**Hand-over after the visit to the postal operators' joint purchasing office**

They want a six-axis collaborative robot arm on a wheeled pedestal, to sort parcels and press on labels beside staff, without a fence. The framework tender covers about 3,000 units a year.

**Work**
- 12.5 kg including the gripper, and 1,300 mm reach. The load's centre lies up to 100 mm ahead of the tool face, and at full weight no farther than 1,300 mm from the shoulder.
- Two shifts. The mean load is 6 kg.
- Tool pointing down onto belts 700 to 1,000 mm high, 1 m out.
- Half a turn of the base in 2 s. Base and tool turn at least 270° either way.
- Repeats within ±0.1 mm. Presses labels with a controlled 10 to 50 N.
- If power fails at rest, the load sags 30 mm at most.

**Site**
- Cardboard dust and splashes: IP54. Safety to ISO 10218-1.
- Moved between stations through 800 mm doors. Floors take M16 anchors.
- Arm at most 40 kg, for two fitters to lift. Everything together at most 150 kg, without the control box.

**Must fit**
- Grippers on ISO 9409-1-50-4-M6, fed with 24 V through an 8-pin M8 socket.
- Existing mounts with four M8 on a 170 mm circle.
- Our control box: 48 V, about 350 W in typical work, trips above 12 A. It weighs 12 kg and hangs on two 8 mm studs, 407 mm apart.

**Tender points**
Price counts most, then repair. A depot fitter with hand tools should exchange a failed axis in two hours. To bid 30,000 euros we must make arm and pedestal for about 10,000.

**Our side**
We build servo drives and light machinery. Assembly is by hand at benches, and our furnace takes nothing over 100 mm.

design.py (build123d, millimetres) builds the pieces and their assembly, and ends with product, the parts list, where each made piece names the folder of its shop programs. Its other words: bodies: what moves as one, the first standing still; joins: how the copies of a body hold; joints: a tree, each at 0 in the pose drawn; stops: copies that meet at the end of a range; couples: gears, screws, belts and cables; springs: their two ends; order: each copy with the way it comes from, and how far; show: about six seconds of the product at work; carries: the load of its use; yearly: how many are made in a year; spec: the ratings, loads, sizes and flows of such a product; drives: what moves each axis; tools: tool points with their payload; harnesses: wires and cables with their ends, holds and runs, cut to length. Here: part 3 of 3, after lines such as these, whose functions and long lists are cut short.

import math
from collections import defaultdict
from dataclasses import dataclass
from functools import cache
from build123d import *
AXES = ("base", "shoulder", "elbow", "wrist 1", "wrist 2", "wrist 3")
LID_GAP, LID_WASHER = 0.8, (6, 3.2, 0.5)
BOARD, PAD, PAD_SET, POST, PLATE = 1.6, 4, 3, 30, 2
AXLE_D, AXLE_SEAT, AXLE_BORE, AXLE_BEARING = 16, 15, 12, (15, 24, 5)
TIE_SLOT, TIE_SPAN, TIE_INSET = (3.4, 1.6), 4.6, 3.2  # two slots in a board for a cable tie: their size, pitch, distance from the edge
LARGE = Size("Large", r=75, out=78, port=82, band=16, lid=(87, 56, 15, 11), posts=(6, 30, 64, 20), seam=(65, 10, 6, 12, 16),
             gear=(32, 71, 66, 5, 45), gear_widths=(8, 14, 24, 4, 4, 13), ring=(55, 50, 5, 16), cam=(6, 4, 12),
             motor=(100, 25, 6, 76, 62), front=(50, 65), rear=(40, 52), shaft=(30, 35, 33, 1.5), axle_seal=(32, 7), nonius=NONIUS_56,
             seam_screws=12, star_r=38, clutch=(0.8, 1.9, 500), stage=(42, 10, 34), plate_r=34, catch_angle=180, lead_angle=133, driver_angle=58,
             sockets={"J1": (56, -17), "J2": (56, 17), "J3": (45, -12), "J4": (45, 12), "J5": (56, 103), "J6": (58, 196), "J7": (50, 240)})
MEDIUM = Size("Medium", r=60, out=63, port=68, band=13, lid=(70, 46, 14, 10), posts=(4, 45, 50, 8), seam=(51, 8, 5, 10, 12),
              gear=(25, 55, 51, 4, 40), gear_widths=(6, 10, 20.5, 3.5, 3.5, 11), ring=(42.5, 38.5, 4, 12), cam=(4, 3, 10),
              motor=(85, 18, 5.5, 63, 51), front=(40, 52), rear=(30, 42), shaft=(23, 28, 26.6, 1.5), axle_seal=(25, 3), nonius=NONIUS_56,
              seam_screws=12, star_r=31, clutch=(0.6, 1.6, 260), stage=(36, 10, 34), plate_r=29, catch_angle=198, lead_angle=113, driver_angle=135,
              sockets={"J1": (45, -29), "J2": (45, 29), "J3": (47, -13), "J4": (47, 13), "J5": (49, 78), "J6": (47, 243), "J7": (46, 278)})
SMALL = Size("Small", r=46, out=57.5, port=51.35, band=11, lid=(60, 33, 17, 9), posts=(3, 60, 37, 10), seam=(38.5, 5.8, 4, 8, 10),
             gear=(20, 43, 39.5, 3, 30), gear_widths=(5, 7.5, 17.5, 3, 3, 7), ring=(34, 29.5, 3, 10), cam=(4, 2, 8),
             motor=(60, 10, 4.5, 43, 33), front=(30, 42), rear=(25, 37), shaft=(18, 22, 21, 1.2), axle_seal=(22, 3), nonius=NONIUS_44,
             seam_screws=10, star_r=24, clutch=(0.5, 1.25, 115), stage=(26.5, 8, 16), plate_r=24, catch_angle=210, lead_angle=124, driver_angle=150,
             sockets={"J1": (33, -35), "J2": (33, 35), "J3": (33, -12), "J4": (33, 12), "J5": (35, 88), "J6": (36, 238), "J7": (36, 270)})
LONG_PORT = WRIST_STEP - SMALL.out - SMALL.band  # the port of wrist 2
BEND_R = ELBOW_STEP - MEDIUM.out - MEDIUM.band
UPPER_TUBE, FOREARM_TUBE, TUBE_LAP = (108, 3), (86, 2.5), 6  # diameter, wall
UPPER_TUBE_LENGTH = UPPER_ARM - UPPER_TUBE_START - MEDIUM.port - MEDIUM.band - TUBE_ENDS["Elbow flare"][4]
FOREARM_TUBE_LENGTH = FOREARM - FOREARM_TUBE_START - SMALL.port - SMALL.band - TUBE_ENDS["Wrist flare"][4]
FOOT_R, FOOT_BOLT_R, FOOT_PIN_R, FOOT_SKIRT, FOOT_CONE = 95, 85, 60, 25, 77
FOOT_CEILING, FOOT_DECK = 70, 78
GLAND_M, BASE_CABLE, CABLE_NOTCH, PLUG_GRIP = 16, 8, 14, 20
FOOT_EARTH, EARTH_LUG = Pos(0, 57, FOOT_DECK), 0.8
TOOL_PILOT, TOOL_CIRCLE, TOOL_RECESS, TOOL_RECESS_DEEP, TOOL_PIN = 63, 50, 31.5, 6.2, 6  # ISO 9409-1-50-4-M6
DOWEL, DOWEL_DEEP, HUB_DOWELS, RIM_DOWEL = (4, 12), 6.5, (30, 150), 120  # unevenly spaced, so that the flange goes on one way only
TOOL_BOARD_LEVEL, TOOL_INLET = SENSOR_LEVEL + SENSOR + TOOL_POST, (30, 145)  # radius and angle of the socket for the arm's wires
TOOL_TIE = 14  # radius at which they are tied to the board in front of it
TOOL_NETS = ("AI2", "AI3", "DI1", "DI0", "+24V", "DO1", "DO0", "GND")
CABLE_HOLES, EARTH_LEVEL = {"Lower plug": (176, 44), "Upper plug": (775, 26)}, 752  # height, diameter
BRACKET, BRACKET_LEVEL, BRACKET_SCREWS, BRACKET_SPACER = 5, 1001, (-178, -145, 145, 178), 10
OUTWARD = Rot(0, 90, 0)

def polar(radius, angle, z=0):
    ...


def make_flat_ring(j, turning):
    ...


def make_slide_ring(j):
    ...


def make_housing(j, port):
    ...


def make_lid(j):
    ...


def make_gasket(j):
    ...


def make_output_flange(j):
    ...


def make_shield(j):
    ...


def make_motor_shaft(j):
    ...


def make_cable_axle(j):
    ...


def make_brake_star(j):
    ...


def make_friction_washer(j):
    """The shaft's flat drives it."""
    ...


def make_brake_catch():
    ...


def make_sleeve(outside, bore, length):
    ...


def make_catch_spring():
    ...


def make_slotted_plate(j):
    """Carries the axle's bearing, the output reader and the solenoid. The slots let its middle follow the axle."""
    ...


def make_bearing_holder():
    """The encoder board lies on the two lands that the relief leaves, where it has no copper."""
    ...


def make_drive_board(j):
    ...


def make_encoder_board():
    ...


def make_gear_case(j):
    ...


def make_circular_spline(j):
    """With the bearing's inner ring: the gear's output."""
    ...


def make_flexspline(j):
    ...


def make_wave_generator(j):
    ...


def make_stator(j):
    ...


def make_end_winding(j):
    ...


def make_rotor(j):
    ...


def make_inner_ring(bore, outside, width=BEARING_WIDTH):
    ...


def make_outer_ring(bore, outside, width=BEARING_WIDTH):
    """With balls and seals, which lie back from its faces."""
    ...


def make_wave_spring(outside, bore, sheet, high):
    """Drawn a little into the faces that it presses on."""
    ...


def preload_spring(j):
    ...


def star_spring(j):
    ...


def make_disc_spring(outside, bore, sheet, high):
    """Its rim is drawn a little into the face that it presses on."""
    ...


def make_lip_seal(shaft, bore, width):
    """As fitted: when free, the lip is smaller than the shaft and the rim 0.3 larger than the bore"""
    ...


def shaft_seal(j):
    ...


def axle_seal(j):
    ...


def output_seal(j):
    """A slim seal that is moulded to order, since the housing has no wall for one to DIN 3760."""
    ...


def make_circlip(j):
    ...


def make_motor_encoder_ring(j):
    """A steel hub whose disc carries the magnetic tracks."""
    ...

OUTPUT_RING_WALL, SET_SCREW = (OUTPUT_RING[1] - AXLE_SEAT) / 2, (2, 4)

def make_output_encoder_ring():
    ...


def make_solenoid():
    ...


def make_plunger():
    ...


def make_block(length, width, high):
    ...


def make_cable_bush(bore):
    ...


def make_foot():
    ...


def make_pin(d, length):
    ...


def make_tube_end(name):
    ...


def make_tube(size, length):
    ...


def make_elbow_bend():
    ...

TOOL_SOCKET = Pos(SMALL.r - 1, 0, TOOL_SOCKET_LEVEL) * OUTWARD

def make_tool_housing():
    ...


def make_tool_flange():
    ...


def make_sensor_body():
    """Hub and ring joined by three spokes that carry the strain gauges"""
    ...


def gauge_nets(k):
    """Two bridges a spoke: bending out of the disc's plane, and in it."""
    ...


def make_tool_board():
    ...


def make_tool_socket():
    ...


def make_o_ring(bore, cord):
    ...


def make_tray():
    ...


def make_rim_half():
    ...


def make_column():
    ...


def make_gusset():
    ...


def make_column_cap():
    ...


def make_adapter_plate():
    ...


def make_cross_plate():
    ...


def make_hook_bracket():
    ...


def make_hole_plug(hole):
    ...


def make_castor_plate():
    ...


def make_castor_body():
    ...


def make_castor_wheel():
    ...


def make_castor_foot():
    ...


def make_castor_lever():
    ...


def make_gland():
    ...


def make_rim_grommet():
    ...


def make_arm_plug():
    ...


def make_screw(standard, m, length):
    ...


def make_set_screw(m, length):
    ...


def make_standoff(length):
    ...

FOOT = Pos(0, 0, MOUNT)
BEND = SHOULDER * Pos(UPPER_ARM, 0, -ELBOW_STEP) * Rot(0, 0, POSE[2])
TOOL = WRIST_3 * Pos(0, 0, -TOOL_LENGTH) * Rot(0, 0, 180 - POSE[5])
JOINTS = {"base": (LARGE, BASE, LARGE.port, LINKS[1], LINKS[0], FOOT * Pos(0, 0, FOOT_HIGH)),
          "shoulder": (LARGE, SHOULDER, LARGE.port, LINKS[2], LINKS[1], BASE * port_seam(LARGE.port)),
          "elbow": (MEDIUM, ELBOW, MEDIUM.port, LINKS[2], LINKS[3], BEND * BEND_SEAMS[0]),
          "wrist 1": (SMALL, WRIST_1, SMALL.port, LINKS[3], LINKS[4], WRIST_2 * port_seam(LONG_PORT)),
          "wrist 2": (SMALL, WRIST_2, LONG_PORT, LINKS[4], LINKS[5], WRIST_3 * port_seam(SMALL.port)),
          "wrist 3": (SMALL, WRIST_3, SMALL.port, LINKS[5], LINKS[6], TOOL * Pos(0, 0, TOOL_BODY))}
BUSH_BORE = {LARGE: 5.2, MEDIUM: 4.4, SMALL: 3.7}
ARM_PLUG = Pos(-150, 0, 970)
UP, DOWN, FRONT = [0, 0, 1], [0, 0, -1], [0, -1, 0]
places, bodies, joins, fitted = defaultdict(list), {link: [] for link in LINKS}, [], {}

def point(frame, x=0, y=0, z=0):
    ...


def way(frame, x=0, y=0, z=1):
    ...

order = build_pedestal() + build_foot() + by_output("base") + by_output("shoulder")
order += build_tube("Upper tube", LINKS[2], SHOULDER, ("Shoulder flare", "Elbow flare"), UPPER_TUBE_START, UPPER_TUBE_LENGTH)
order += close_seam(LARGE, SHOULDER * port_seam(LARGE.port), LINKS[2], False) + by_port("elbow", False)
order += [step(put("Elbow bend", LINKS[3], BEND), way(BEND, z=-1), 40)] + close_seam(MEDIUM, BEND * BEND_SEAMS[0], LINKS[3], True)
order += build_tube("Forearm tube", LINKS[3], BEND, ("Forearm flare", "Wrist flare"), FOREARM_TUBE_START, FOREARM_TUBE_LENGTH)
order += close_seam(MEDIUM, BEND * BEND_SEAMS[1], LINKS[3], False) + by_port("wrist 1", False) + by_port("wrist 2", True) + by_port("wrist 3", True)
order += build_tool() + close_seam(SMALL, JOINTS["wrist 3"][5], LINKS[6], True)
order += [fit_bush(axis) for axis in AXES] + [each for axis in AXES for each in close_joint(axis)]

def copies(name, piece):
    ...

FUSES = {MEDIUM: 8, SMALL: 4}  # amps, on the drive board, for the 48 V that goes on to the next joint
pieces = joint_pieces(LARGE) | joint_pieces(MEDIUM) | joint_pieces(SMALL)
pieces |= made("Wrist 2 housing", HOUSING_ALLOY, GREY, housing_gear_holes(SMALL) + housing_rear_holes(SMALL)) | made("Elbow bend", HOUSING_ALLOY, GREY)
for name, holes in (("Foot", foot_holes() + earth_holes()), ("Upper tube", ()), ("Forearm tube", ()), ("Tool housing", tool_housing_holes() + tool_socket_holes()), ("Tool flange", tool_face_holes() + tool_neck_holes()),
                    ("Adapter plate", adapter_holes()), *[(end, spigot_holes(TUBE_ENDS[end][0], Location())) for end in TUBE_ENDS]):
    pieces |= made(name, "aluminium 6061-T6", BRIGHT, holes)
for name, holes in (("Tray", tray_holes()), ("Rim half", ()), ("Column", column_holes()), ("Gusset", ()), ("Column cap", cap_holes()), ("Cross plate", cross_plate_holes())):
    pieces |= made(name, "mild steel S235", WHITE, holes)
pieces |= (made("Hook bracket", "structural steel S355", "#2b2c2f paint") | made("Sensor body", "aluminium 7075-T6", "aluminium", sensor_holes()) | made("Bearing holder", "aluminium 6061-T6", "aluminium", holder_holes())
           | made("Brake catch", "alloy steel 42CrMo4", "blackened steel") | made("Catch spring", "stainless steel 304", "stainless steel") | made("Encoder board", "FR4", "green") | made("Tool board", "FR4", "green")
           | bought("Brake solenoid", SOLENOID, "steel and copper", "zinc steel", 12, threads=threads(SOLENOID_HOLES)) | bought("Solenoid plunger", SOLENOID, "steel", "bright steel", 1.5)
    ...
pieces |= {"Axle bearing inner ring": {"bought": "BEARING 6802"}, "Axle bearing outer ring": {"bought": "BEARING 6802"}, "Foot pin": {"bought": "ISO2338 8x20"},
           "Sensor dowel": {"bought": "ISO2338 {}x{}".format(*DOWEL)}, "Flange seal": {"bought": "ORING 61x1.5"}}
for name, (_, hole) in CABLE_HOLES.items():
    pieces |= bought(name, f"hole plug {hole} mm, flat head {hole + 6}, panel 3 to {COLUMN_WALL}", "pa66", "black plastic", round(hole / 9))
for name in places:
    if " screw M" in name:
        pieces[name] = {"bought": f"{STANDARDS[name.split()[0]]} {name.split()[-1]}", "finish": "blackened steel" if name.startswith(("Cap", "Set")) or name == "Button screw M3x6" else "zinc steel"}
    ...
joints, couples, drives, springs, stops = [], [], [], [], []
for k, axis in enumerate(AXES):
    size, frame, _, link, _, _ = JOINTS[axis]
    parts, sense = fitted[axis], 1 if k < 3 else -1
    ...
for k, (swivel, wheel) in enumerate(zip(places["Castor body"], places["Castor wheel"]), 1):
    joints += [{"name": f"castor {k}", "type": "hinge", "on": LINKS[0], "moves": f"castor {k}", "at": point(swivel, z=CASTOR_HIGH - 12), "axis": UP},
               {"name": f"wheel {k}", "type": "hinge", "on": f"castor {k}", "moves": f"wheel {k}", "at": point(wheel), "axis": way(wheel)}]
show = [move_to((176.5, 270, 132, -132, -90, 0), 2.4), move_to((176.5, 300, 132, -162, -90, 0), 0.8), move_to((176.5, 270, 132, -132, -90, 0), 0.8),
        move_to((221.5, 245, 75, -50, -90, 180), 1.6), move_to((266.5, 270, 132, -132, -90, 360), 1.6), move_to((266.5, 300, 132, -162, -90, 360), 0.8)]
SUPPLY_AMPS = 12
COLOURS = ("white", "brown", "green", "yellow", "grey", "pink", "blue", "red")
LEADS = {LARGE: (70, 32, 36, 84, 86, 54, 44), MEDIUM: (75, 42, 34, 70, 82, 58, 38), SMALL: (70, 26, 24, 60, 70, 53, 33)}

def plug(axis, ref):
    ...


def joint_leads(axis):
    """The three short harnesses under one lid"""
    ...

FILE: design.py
def tail(axis, side, tag, spliced=False):
    """One end of a link: the bush over the axle or the tie on the board's edge at the port, and from there the runs to the power and bus plugs.
    Spliced: behind the grip, the thin wires of each pole are crimped to one that fits the plug."""
    (j, frame, *_), parts = JOINTS[axis], fitted[axis]
    if side == "axle":
        refs, lengths, over = ("J1", "J3"), LEADS[j][3:5], j.z_plate + PLATE + 11
        hold = {"by": parts["bush"], "after": parts["bush"], "at": point(frame, z=j.z_plate + PLATE), "along": way(frame)}
        ways = [[polar(12, a, over), polar(r - 7, a, over - 3), polar(r, a, j.z_parts + 26)] for r, a in map(j.sockets.get, refs)]
        splice, to_splice = frame * ways[0][0] * Pos(14, 0, 0) * OUTWARD, 33
    else:
        refs, lengths, tie = ("J2", "J4"), LEADS[j][5:], j.board_r - TIE_INSET
        hold = {"tie": parts["board"], "at": point(frame, tie, 0, j.z_parts + BUSH_BORE[LARGE] / 2), "along": way(frame, -1, 0, 0)}
        rise = max(tie - 9, j.star_r + 7)
        ways = [[polar(rise, 0.1 * a, j.z_parts + 11), polar((rise + r) / 2, (0.4 if j is SMALL else 0.55) * a, j.z_parts + high)] for (r, a), high in zip(map(j.sockets.get, refs), (31, 19))]
        splice, to_splice = frame * ways[0][0] * Pos(0, 0, 8), 22
    bent = {"dressed": True} if side == "port" and j is SMALL else {}  # by hand, away from the brake's star
    end = {"ends": {f"{tag}_{kind}": plug(axis, ref) | {"keyed": "by the length of its wires"} for kind, ref in zip(("power", "bus"), refs)}, "holds": {tag: hold}, "wires": [],
           "runs": [{"via": [tag, length, *[point(frame * p) for p in points], f"{tag}_{kind}"], **cover} for kind, length, points, cover in zip(("power", "bus"), lengths, ways, (bent, {"cover": "twisted"}))],
           "pins": [f"{tag}_{kind}.{pin}" for kind in ("bus", *3 * ["splice" if spliced else "power"]) for pin in (1, 2)]}
    if spliced:
        power = end["runs"][0]["via"]
        power[1:3] = to_splice, power[2], f"{tag}_splice", lengths[0] - to_splice
        end["ends"][f"{tag}_splice"] = {"by": "splice", "at": point(splice), "along": way(splice), "body": JOINTS[axis][3]}
        end["wires"] = [[net, f"{tag}_splice.{pin}", f"{tag}_power.{pin}", f"AWG16 {colour} silicone", SUPPLY_AMPS] for pin, net, colour in ((1, "GND", "black"), (2, "+48V", "red"))]
    return end


def chain(name, after, first, between, second, pairs, gauge, amps, plus="+48V", **cover):
    """The bus and 48 V from one board to the next, gripped on both sides of the joint so that no twist reaches a plug.
    Where a short run twists a full turn, each pole is thin wires side by side."""
    cores = [("BUS_A", "AWG26 white", 0.06), ("BUS_B", "AWG26 brown", 0.06)]
    cores += pairs * [("GND", f"AWG{gauge} black", amps / pairs), (plus, f"AWG{gauge} red", amps / pairs)]
    wires = [[net, start, end, wire + " silicone", current] for (net, wire, current), start, end in zip(cores, first["pins"], second["pins"])]
    return {"name": name, "after": after, "ends": first["ends"] | second["ends"], "holds": first["holds"] | second["holds"],
            "runs": [{"via": ["a", *between, "b"], **cover}, *first["runs"], *second["runs"]], "wires": wires + first["wires"] + second["wires"]}


def single(tag, end, pins):
    return {"ends": {tag: end}, "holds": {}, "runs": [], "wires": [], "pins": [f"{tag}.{pin}" for pin in pins]}


def in_axle(axis):
    """Points in the cable axle, from its output end to the lid's."""
    j, frame = JOINTS[axis][:2]
    return [point(frame, z=j.z_face - 1), point(frame, z=j.z_parts)]


def in_port(axis):
    j, frame, port = JOINTS[axis][:3]
    return [point(frame, j.r + 8, 0, j.z_parts), point(frame, port + 60)]


# The cores of the base cable go on unbroken from its jacket to the first board. It is fitted to the loose foot on the bench.
inlet = single("a", {"on": "Foot-1", "by": "strip", "at": point(FOOT, z=FOOT_DECK - 1), "along": UP}, range(1, 9))
inlet["ends"]["earth"] = {"on": "Button screw M4x6-1", "by": "ring M4", "at": point(FOOT * FOOT_EARTH), "out": FRONT, "row": UP, "after": "Button screw M4x6-1"}
inlet["ends"]["plug"] = {"on": "Arm plug-1", "drawn": "Arm plug-1", "by": "M23 9", "at": point(ARM_PLUG, z=-PLUG_GRIP), "out": UP, "fitted_in_place": True, "after": "Arm plug-1"}
inlet["holds"] = {"gland": {"by": "Cable gland-1", "at": point(FOOT, z=FOOT_CEILING - 12), "along": UP},
                  "grommet": {"by": "Rim grommet-1", "at": point(FOOT, 3 - FOOT_R, 0, CABLE_NOTCH / 2), "along": [1, 0, 0]},
                  "braid": {"at": point(ARM_PLUG, 3, 0, 92), "along": way(ARM_PLUG, 1, 0, 8)}}
inlet["runs"] = [{"via": ["plug", 113, "braid"], "cover": "grey braid"}, ["braid", 90, "grommet", 120, "gland", 19, "a"], ["a", 64, point(FOOT, 0, 12, FOOT_DECK + 17), "earth"]]
first_board = tail("base", "axle", "b", True)
for end in ("b_power", "b_bus"):
    first_board["ends"][end]["after"] = "@base joint"
base_cable = chain("Base cable", "Rim grommet-1", inlet, [175, *in_axle("base")], first_board, 3, 22, SUPPLY_AMPS)
base_cable["wires"].append(["PE", "a.9", "earth.1", "1.5 mm2 green-yellow"])
base_cores = [("BUS_A", "white 0.14 mm2", 0.06), ("BUS_B", "brown 0.14 mm2", 0.06), *3 * [("GND", "black", SUPPLY_AMPS / 3), ("+48V", "red", SUPPLY_AMPS / 3)], ("PE", "green-yellow 1.5 mm2")]
base_cable["cables"] = [{"kind": "6x0.34 + 1x1.5 + 2x0.14 robot cable", "d": BASE_CABLE, "from": "plug", "to": "a", "cores": [[net, str(k), str(k), *core] for k, (net, *core) in enumerate(base_cores, 1)]}]
tool_tie = TOOL * polar(TOOL_TIE, TOOL_INLET[1], TOOL_BOARD_LEVEL + BOARD + BUSH_BORE[SMALL] / 2 + 0.2)
tool_end = single("tool", {"board": "Tool board-1", "ref": "J1"}, (5, 6, 1, 3, 2, 4))
tool_end |= {"holds": {"b": {"tie": "Tool board-1", "at": point(tool_tie), "along": way(tool_tie, 1, 0, 0)}}, "runs": [["b", 10, "tool"]]}
tool_loop = [point(TOOL * polar(9, TOOL_INLET[1] + turn, TOOL_BOARD_LEVEL + high)) for turn, high in ((-120, 14), (180, 8))]
FUSED = "ONWARD>+48V"
harnesses = [
    base_cable,
    chain("Base to shoulder", "@shoulder joint", tail("base", "port", "a", True), [187, *in_axle("shoulder")], tail("shoulder", "axle", "b", True), 3, 22, SUPPLY_AMPS),
    chain("Shoulder to elbow", "@shoulder joint", tail("shoulder", "port", "a"), [520, *in_port("shoulder"), *in_port("elbow")[::-1]], tail("elbow", "port", "b"), 1, 16, SUPPLY_AMPS, cover="ties"),
    chain("Elbow to wrist 1", "@elbow joint", tail("elbow", "axle", "a"), [725, *in_axle("elbow")[::-1], point(BEND, 0.3 * BEND_R, 0, 0.3 * BEND_R), point(BEND, BEND_R), *in_port("wrist 1")[::-1]],
          tail("wrist 1", "port", "b"), 1, 18, FUSES[MEDIUM], FUSED),
    chain("Wrist 1 to wrist 2", "@wrist 2 joint", tail("wrist 1", "axle", "a"), [165, *in_axle("wrist 1")[::-1]], tail("wrist 2", "port", "b"), 2, 24, FUSES[SMALL], FUSED),
    chain("Wrist 2 to wrist 3", "@wrist 3 joint", tail("wrist 2", "axle", "a"), [142, *in_axle("wrist 2")[::-1]], tail("wrist 3", "port", "b"), 2, 24, FUSES[SMALL], FUSED),
    chain("Wrist 3 to tool", "@wrist 3 joint", tail("wrist 3", "axle", "a"), [142, *in_axle("wrist 3")[::-1], *tool_loop], tool_end, 2, 24, 0.6, FUSED),
    {"name": "Tool socket leads", "after": "Tool board-1", "runs": [["socket", 25, "board"]],
     "ends": {"socket": {"on": "Tool socket-1", "by": "lead", "at": point(TOOL * TOOL_SOCKET, z=-7), "out": way(TOOL, -1, 0, 0), "row": way(TOOL, 0, 1, 0), "pitch": 0.9}, "board": {"board": "Tool board-1", "ref": "J2", "fitted_in_place": True}},
     "wires": [[net, f"socket.{k}", f"board.{k}", f"AWG26 {colour} PTFE", 1 if k > 4 else 0.01] for k, (net, colour) in enumerate(zip(TOOL_NETS, COLOURS), 1)]}]
for k, gauge in enumerate(places["Strain gauge"], 1):
    harnesses.append({"name": f"Gauge {k} leads", "after": "Tool board-1", "runs": [["gauge", 19, point(gauge, 6.5, 0, 6.5), "board"]],
                      "ends": {"gauge": {"on": f"Strain gauge-{k}", "by": "lead", "at": point(gauge, 2, 0, 0.3), "out": way(gauge, 1, 0, 1), "row": way(gauge, 0, 1, 0), "pitch": 0.8},
                               "board": {"board": "Tool board-1", "ref": f"J{k + 2}"}},
                      "wires": [[net, f"gauge.{pin}", f"board.{pin}", f"AWG32 {colour} PTFE", 0.007] for pin, (net, colour) in enumerate(zip(gauge_nets(k), ("red", "green", "white", "yellow", "blue", "black")), 1)]})
harnesses += [leads for axis in AXES for leads in joint_leads(axis)]

if __name__ == "__main__":
    assembly = Compound(children=[
        *copies("Tray", make_tray()),  # Tray
        *copies("Column", make_column()),  # Column
        *copies("Rim half", make_rim_half()),  # Rim half
        *copies("Gusset", make_gusset()),  # Gusset
        *copies("Column cap", make_column_cap()),  # Column cap
        *copies("Cross plate", make_cross_plate()),  # Cross plate
        *copies("Castor plate", make_castor_plate()),  # Castor plate
        *copies("Castor body", make_castor_body()),  # Castor body
        *copies("Castor foot", make_castor_foot()),  # Castor foot
        *copies("Castor lever", make_castor_lever()),  # Castor lever
        *copies("Castor wheel", make_castor_wheel()),  # Castor wheel
        *copies("Bracket spacer", make_sleeve(16, 8.4, BRACKET_SPACER)),  # Bracket spacer
        *copies("Hook bracket", make_hook_bracket()),  # Hook bracket
        *copies("Button screw M8x25", make_screw("ISO7380", 8, 25)),  # Button screw M8x25
        *copies("Button screw M5x6", make_screw("ISO7380", 5, 6)),  # Button screw M5x6
        *copies("Lower plug", make_hole_plug(CABLE_HOLES["Lower plug"][1])),  # Lower plug
        *copies("Upper plug", make_hole_plug(CABLE_HOLES["Upper plug"][1])),  # Upper plug
        *copies("Adapter plate", make_adapter_plate()),  # Adapter plate
        *copies("Foot pin", make_pin(8, 20)),  # Foot pin
        *copies("Cap screw M8x25", make_screw("ISO4762", 8, 25)),  # Cap screw M8x25
        *copies("Foot", make_foot()),  # Foot
        *copies("Rim grommet", make_rim_grommet()),  # Rim grommet
        *copies("Cable gland", make_gland()),  # Cable gland
        *copies("Button screw M4x6", make_screw("ISO7380", 4, 6)),  # Button screw M4x6
        *copies("Button screw M8x45", make_screw("ISO7380", 8, 45)),  # Button screw M8x45
        *copies("Arm plug", make_arm_plug()),  # Arm plug
        *copies("Large housing", make_housing(LARGE, LARGE.port)),  # Large housing
        *copies("Large stator", make_stator(LARGE)),  # Large stator
        *copies("Large end winding", make_end_winding(LARGE)),  # Large end winding
        *copies("Large preload spring", make_wave_spring(*preload_spring(LARGE))),  # Large preload spring
        *copies("Large motor shaft", make_motor_shaft(LARGE)),  # Large motor shaft
        *copies("Large rotor", make_rotor(LARGE)),  # Large rotor
        *copies("Large front bearing inner ring", make_inner_ring(*LARGE.front)),  # Large front bearing inner ring
        *copies("Large front bearing outer ring", make_outer_ring(*LARGE.front)),  # Large front bearing outer ring
        *copies("Large rear bearing inner ring", make_inner_ring(*LARGE.rear)),  # Large rear bearing inner ring
        *copies("Large rear bearing outer ring", make_outer_ring(*LARGE.rear)),  # Large rear bearing outer ring
        *copies("Large bearing shield", make_shield(LARGE)),  # Large bearing shield
        *copies("Large shaft seal", make_lip_seal(*shaft_seal(LARGE))),  # Large shaft seal
        *copies("Large axle seal", make_lip_seal(*axle_seal(LARGE))),  # Large axle seal
        *copies("Large flexspline", make_flexspline(LARGE)),  # Large flexspline
        *copies("Large circular spline", make_circular_spline(LARGE)),  # Large circular spline
        *copies("Large wave generator", make_wave_generator(LARGE)),  # Large wave generator
        *copies("Large roller bearing outer ring", make_gear_case(LARGE)),  # Large roller bearing outer ring
        *copies("Cap screw M5x45", make_screw("ISO4762", 5, 45)),  # Cap screw M5x45
        *copies("Cap screw M4x12", make_screw("ISO4762", 4, 12)),  # Cap screw M4x12
        *copies("Large output flange", make_output_flange(LARGE)),  # Large output flange
        *copies("Large cable axle", make_cable_axle(LARGE)),  # Large cable axle
        *copies("Large output seal", make_lip_seal(*output_seal(LARGE))),  # Large output seal
        *copies("Cap screw M5x16", make_screw("ISO4762", 5, 16)),  # Cap screw M5x16
        *copies("Thermal pad 10x34", make_block(*LARGE.stage[1:], PAD)),  # Thermal pad 10x34
        *copies("Large drive board", make_drive_board(LARGE)),  # Large drive board
        *copies("Large motor encoder ring", make_motor_encoder_ring(LARGE)),  # Large motor encoder ring
        *copies("Catch spring", make_catch_spring()),  # Catch spring
        *copies("Brake catch", make_brake_catch()),  # Brake catch
        *copies("Large brake star", make_brake_star(LARGE)),  # Large brake star
        *copies("Large friction washer", make_friction_washer(LARGE)),  # Large friction washer
        *copies("Large star spring", make_disc_spring(*star_spring(LARGE))),  # Large star spring
        *copies("Large circlip", make_circlip(LARGE)),  # Large circlip
        *copies("Standoff M3x30", make_standoff(30)),  # Standoff M3x30
        *copies("Output encoder ring", make_output_encoder_ring()),  # Output encoder ring
        *copies("Set screw M2x4", make_set_screw(*SET_SCREW)),  # Set screw M2x4
        *copies("Large slotted plate", make_slotted_plate(LARGE)),  # Large slotted plate
        *copies("Bearing holder", make_bearing_holder()),  # Bearing holder
        *copies("Encoder board", make_encoder_board()),  # Encoder board
        *copies("Axle bearing outer ring", make_outer_ring(*AXLE_BEARING)),  # Axle bearing outer ring
        *copies("Axle bearing inner ring", make_inner_ring(*AXLE_BEARING)),  # Axle bearing inner ring
        *copies("Brake solenoid", make_solenoid()),  # Brake solenoid
        *copies("Solenoid plunger", make_plunger()),  # Solenoid plunger
        *copies("Cap screw M2.5x6", make_screw("ISO4762", 2.5, 6)),  # Cap screw M2.5x6
        *copies("Cap screw M2x5", make_screw("ISO4762", 2, 5)),  # Cap screw M2x5
        *copies("Standoff M3x20", make_standoff(20)),  # Standoff M3x20
        *copies("Countersunk screw M6x16", make_screw("ISO10642", 6, 16)),  # Countersunk screw M6x16
        *copies("Button screw M6x12", make_screw("ISO7380", 6, 12)),  # Button screw M6x12
        *copies("Large slide ring", make_slide_ring(LARGE)),  # Large slide ring
        *copies("Large flat ring", make_flat_ring(LARGE, True)),  # Large flat ring
        *copies("Upper tube", make_tube(UPPER_TUBE, UPPER_TUBE_LENGTH)),  # Upper tube
        *copies("Shoulder flare", make_tube_end("Shoulder flare")),  # Shoulder flare
        *copies("Elbow flare", make_tube_end("Elbow flare")),  # Elbow flare
        *copies("Large tube ring", make_flat_ring(LARGE, False)),  # Large tube ring
        *copies("Medium housing", make_housing(MEDIUM, MEDIUM.port)),  # Medium housing
        *copies("Medium stator", make_stator(MEDIUM)),  # Medium stator
        *copies("Medium end winding", make_end_winding(MEDIUM)),  # Medium end winding
        *copies("Medium preload spring", make_wave_spring(*preload_spring(MEDIUM))),  # Medium preload spring
        *copies("Medium motor shaft", make_motor_shaft(MEDIUM)),  # Medium motor shaft
        *copies("Medium rotor", make_rotor(MEDIUM)),  # Medium rotor
        *copies("Medium front bearing inner ring", make_inner_ring(*MEDIUM.front)),  # Medium front bearing inner ring
        *copies("Medium front bearing outer ring", make_outer_ring(*MEDIUM.front)),  # Medium front bearing outer ring
        *copies("Medium rear bearing inner ring", make_inner_ring(*MEDIUM.rear)),  # Medium rear bearing inner ring
        *copies("Medium rear bearing outer ring", make_outer_ring(*MEDIUM.rear)),  # Medium rear bearing outer ring
        *copies("Medium bearing shield", make_shield(MEDIUM)),  # Medium bearing shield
        *copies("Medium shaft seal", make_lip_seal(*shaft_seal(MEDIUM))),  # Medium shaft seal
        *copies("Medium axle seal", make_lip_seal(*axle_seal(MEDIUM))),  # Medium axle seal
        *copies("Medium flexspline", make_flexspline(MEDIUM)),  # Medium flexspline
        *copies("Medium circular spline", make_circular_spline(MEDIUM)),  # Medium circular spline
        *copies("Medium wave generator", make_wave_generator(MEDIUM)),  # Medium wave generator
        *copies("Medium roller bearing outer ring", make_gear_case(MEDIUM)),  # Medium roller bearing outer ring
        *copies("Cap screw M4x40", make_screw("ISO4762", 4, 40)),  # Cap screw M4x40
        *copies("Cap screw M3x10", make_screw("ISO4762", 3, 10)),  # Cap screw M3x10
        *copies("Medium output flange", make_output_flange(MEDIUM)),  # Medium output flange
        *copies("Medium cable axle", make_cable_axle(MEDIUM)),  # Medium cable axle
        *copies("Medium output seal", make_lip_seal(*output_seal(MEDIUM))),  # Medium output seal
        *copies("Medium drive board", make_drive_board(MEDIUM)),  # Medium drive board
        *copies("Medium motor encoder ring", make_motor_encoder_ring(MEDIUM)),  # Medium motor encoder ring
        *copies("Medium brake star", make_brake_star(MEDIUM)),  # Medium brake star
        *copies("Medium friction washer", make_friction_washer(MEDIUM)),  # Medium friction washer
        *copies("Medium star spring", make_disc_spring(*star_spring(MEDIUM))),  # Medium star spring
        *copies("Medium circlip", make_circlip(MEDIUM)),  # Medium circlip
        *copies("Medium slotted plate", make_slotted_plate(MEDIUM)),  # Medium slotted plate
        *copies("Standoff M3x8", make_standoff(8)),  # Standoff M3x8
        *copies("Countersunk screw M5x12", make_screw("ISO10642", 5, 12)),  # Countersunk screw M5x12
        *copies("Button screw M5x10", make_screw("ISO7380", 5, 10)),  # Button screw M5x10
        *copies("Medium tube ring", make_flat_ring(MEDIUM, False)),  # Medium tube ring
        *copies("Elbow bend", make_elbow_bend()),  # Elbow bend
        *copies("Medium slide ring", make_slide_ring(MEDIUM)),  # Medium slide ring
        *copies("Medium flat ring", make_flat_ring(MEDIUM, True)),  # Medium flat ring
        *copies("Forearm tube", make_tube(FOREARM_TUBE, FOREARM_TUBE_LENGTH)),  # Forearm tube
        *copies("Forearm flare", make_tube_end("Forearm flare")),  # Forearm flare
        *copies("Wrist flare", make_tube_end("Wrist flare")),  # Wrist flare
        *copies("Small housing", make_housing(SMALL, SMALL.port)),  # Small housing
        *copies("Small stator", make_stator(SMALL)),  # Small stator
        *copies("Small end winding", make_end_winding(SMALL)),  # Small end winding
        *copies("Small preload spring", make_wave_spring(*preload_spring(SMALL))),  # Small preload spring
        *copies("Small motor shaft", make_motor_shaft(SMALL)),  # Small motor shaft
        *copies("Small rotor", make_rotor(SMALL)),  # Small rotor
        *copies("Small front bearing inner ring", make_inner_ring(*SMALL.front)),  # Small front bearing inner ring

        *copies("Small front bearing outer ring", make_outer_ring(*SMALL.front)),  # Small front bearing outer ring
        *copies("Small rear bearing inner ring", make_inner_ring(*SMALL.rear)),  # Small rear bearing inner ring
        *copies("Small rear bearing outer ring", make_outer_ring(*SMALL.rear)),  # Small rear bearing outer ring
        *copies("Small bearing shield", make_shield(SMALL)),  # Small bearing shield
        *copies("Small shaft seal", make_lip_seal(*shaft_seal(SMALL))),  # Small shaft seal
        *copies("Small axle seal", make_lip_seal(*axle_seal(SMALL))),  # Small axle seal
        *copies("Small flexspline", make_flexspline(SMALL)),  # Small flexspline
        *copies("Small circular spline", make_circular_spline(SMALL)),  # Small circular spline
        *copies("Small wave generator", make_wave_generator(SMALL)),  # Small wave generator
        *copies("Small roller bearing outer ring", make_gear_case(SMALL)),  # Small roller bearing outer ring
        *copies("Cap screw M3x30", make_screw("ISO4762", 3, 30)),  # Cap screw M3x30
        *copies("Cap screw M2x8", make_screw("ISO4762", 2, 8)),  # Cap screw M2x8
        *copies("Small output flange", make_output_flange(SMALL)),  # Small output flange
        *copies("Small cable axle", make_cable_axle(SMALL)),  # Small cable axle
        *copies("Small output seal", make_lip_seal(*output_seal(SMALL))),  # Small output seal
        *copies("Thermal pad 8x16", make_block(*SMALL.stage[1:], PAD)),  # Thermal pad 8x16
        *copies("Small drive board", make_drive_board(SMALL)),  # Small drive board
        *copies("Small motor encoder ring", make_motor_encoder_ring(SMALL)),  # Small motor encoder ring
        *copies("Small brake star", make_brake_star(SMALL)),  # Small brake star
        *copies("Small friction washer", make_friction_washer(SMALL)),  # Small friction washer
        *copies("Small star spring", make_disc_spring(*star_spring(SMALL))),  # Small star spring
        *copies("Small circlip", make_circlip(SMALL)),  # Small circlip
        *copies("Small slotted plate", make_slotted_plate(SMALL)),  # Small slotted plate
        *copies("Standoff M3x10", make_standoff(10)),  # Standoff M3x10
        *copies("Countersunk screw M4x10", make_screw("ISO10642", 4, 10)),  # Countersunk screw M4x10
        *copies("Button screw M4x8", make_screw("ISO7380", 4, 8)),  # Button screw M4x8
        *copies("Small tube ring", make_flat_ring(SMALL, False)),  # Small tube ring
        *copies("Wrist 2 housing", make_housing(SMALL, LONG_PORT)),  # Wrist 2 housing
        *copies("Small slide ring", make_slide_ring(SMALL)),  # Small slide ring
        *copies("Small flat ring", make_flat_ring(SMALL, True)),  # Small flat ring
        *copies("Sensor body", make_sensor_body()),  # Sensor body
        *copies("Strain gauge", make_block(8, 5, 0.3)),  # Strain gauge
        *copies("Tool housing", make_tool_housing()),  # Tool housing
        *copies("Tool socket", make_tool_socket()),  # Tool socket
        *copies("Tool flange", make_tool_flange()),  # Tool flange
        *copies("Sensor dowel", make_pin(*DOWEL)),  # Sensor dowel
        *copies("Flange seal", make_o_ring(61, 1.5)),  # Flange seal
        *copies("Cap screw M4x16", make_screw("ISO4762", 4, 16)),  # Cap screw M4x16
        *copies("Tool board", make_tool_board()),  # Tool board
        *copies("Button screw M3x6", make_screw("ISO7380", 3, 6)),  # Button screw M3x6
        *copies("Cable bush 5.2", make_cable_bush(BUSH_BORE[LARGE])),  # Cable bush 5.2
        *copies("Cable bush 4.4", make_cable_bush(BUSH_BORE[MEDIUM])),  # Cable bush 4.4
        *copies("Cable bush 3.7", make_cable_bush(BUSH_BORE[SMALL])),  # Cable bush 3.7
        *copies("Large lid gasket", make_gasket(LARGE)),  # Large lid gasket
        *copies("Large lid", make_lid(LARGE)),  # Large lid
        *copies("Sealing washer", make_sleeve(*LID_WASHER)),  # Sealing washer
        *copies("Medium lid gasket", make_gasket(MEDIUM)),  # Medium lid gasket
        *copies("Medium lid", make_lid(MEDIUM)),  # Medium lid
        *copies("Small lid gasket", make_gasket(SMALL)),  # Small lid gasket
        *copies("Small lid", make_lid(SMALL)),  # Small lid
    ])

PAYLOAD, ARM_GRAMS, PEDESTAL_GRAMS = 12.5, 33500, 90000  # the pedestal's mass is an estimate
product = {
    "name": "Six-axis collaborative robot arm (UR10e) on a wheeled pedestal",
    "yearly": 3000,
    "pieces": pieces,
    "bodies": bodies,
    "joins": joins,
    "joints": joints,
    "couples": couples,
    "drives": drives,
    "springs": springs,
    "stops": stops,
    "tools": [{"on": "Tool flange-1", "at": point(TOOL), "payload_kg": PAYLOAD}],
    "carries": [{"on": ["Tool flange-1"], "newtons": round(9.81 * PAYLOAD)}],
    "harnesses": harnesses,
    "order": order,
    "show": show,
    "spec": {"grams": ARM_GRAMS + PEDESTAL_GRAMS, "volts": 48, "watts": 350, "ip": 54, "mates": [["Tool flange-1", f"PCD {TOOL_CIRCLE}"], ["Foot-1", f"PCD {2 * FOOT_BOLT_R}"]]},
}
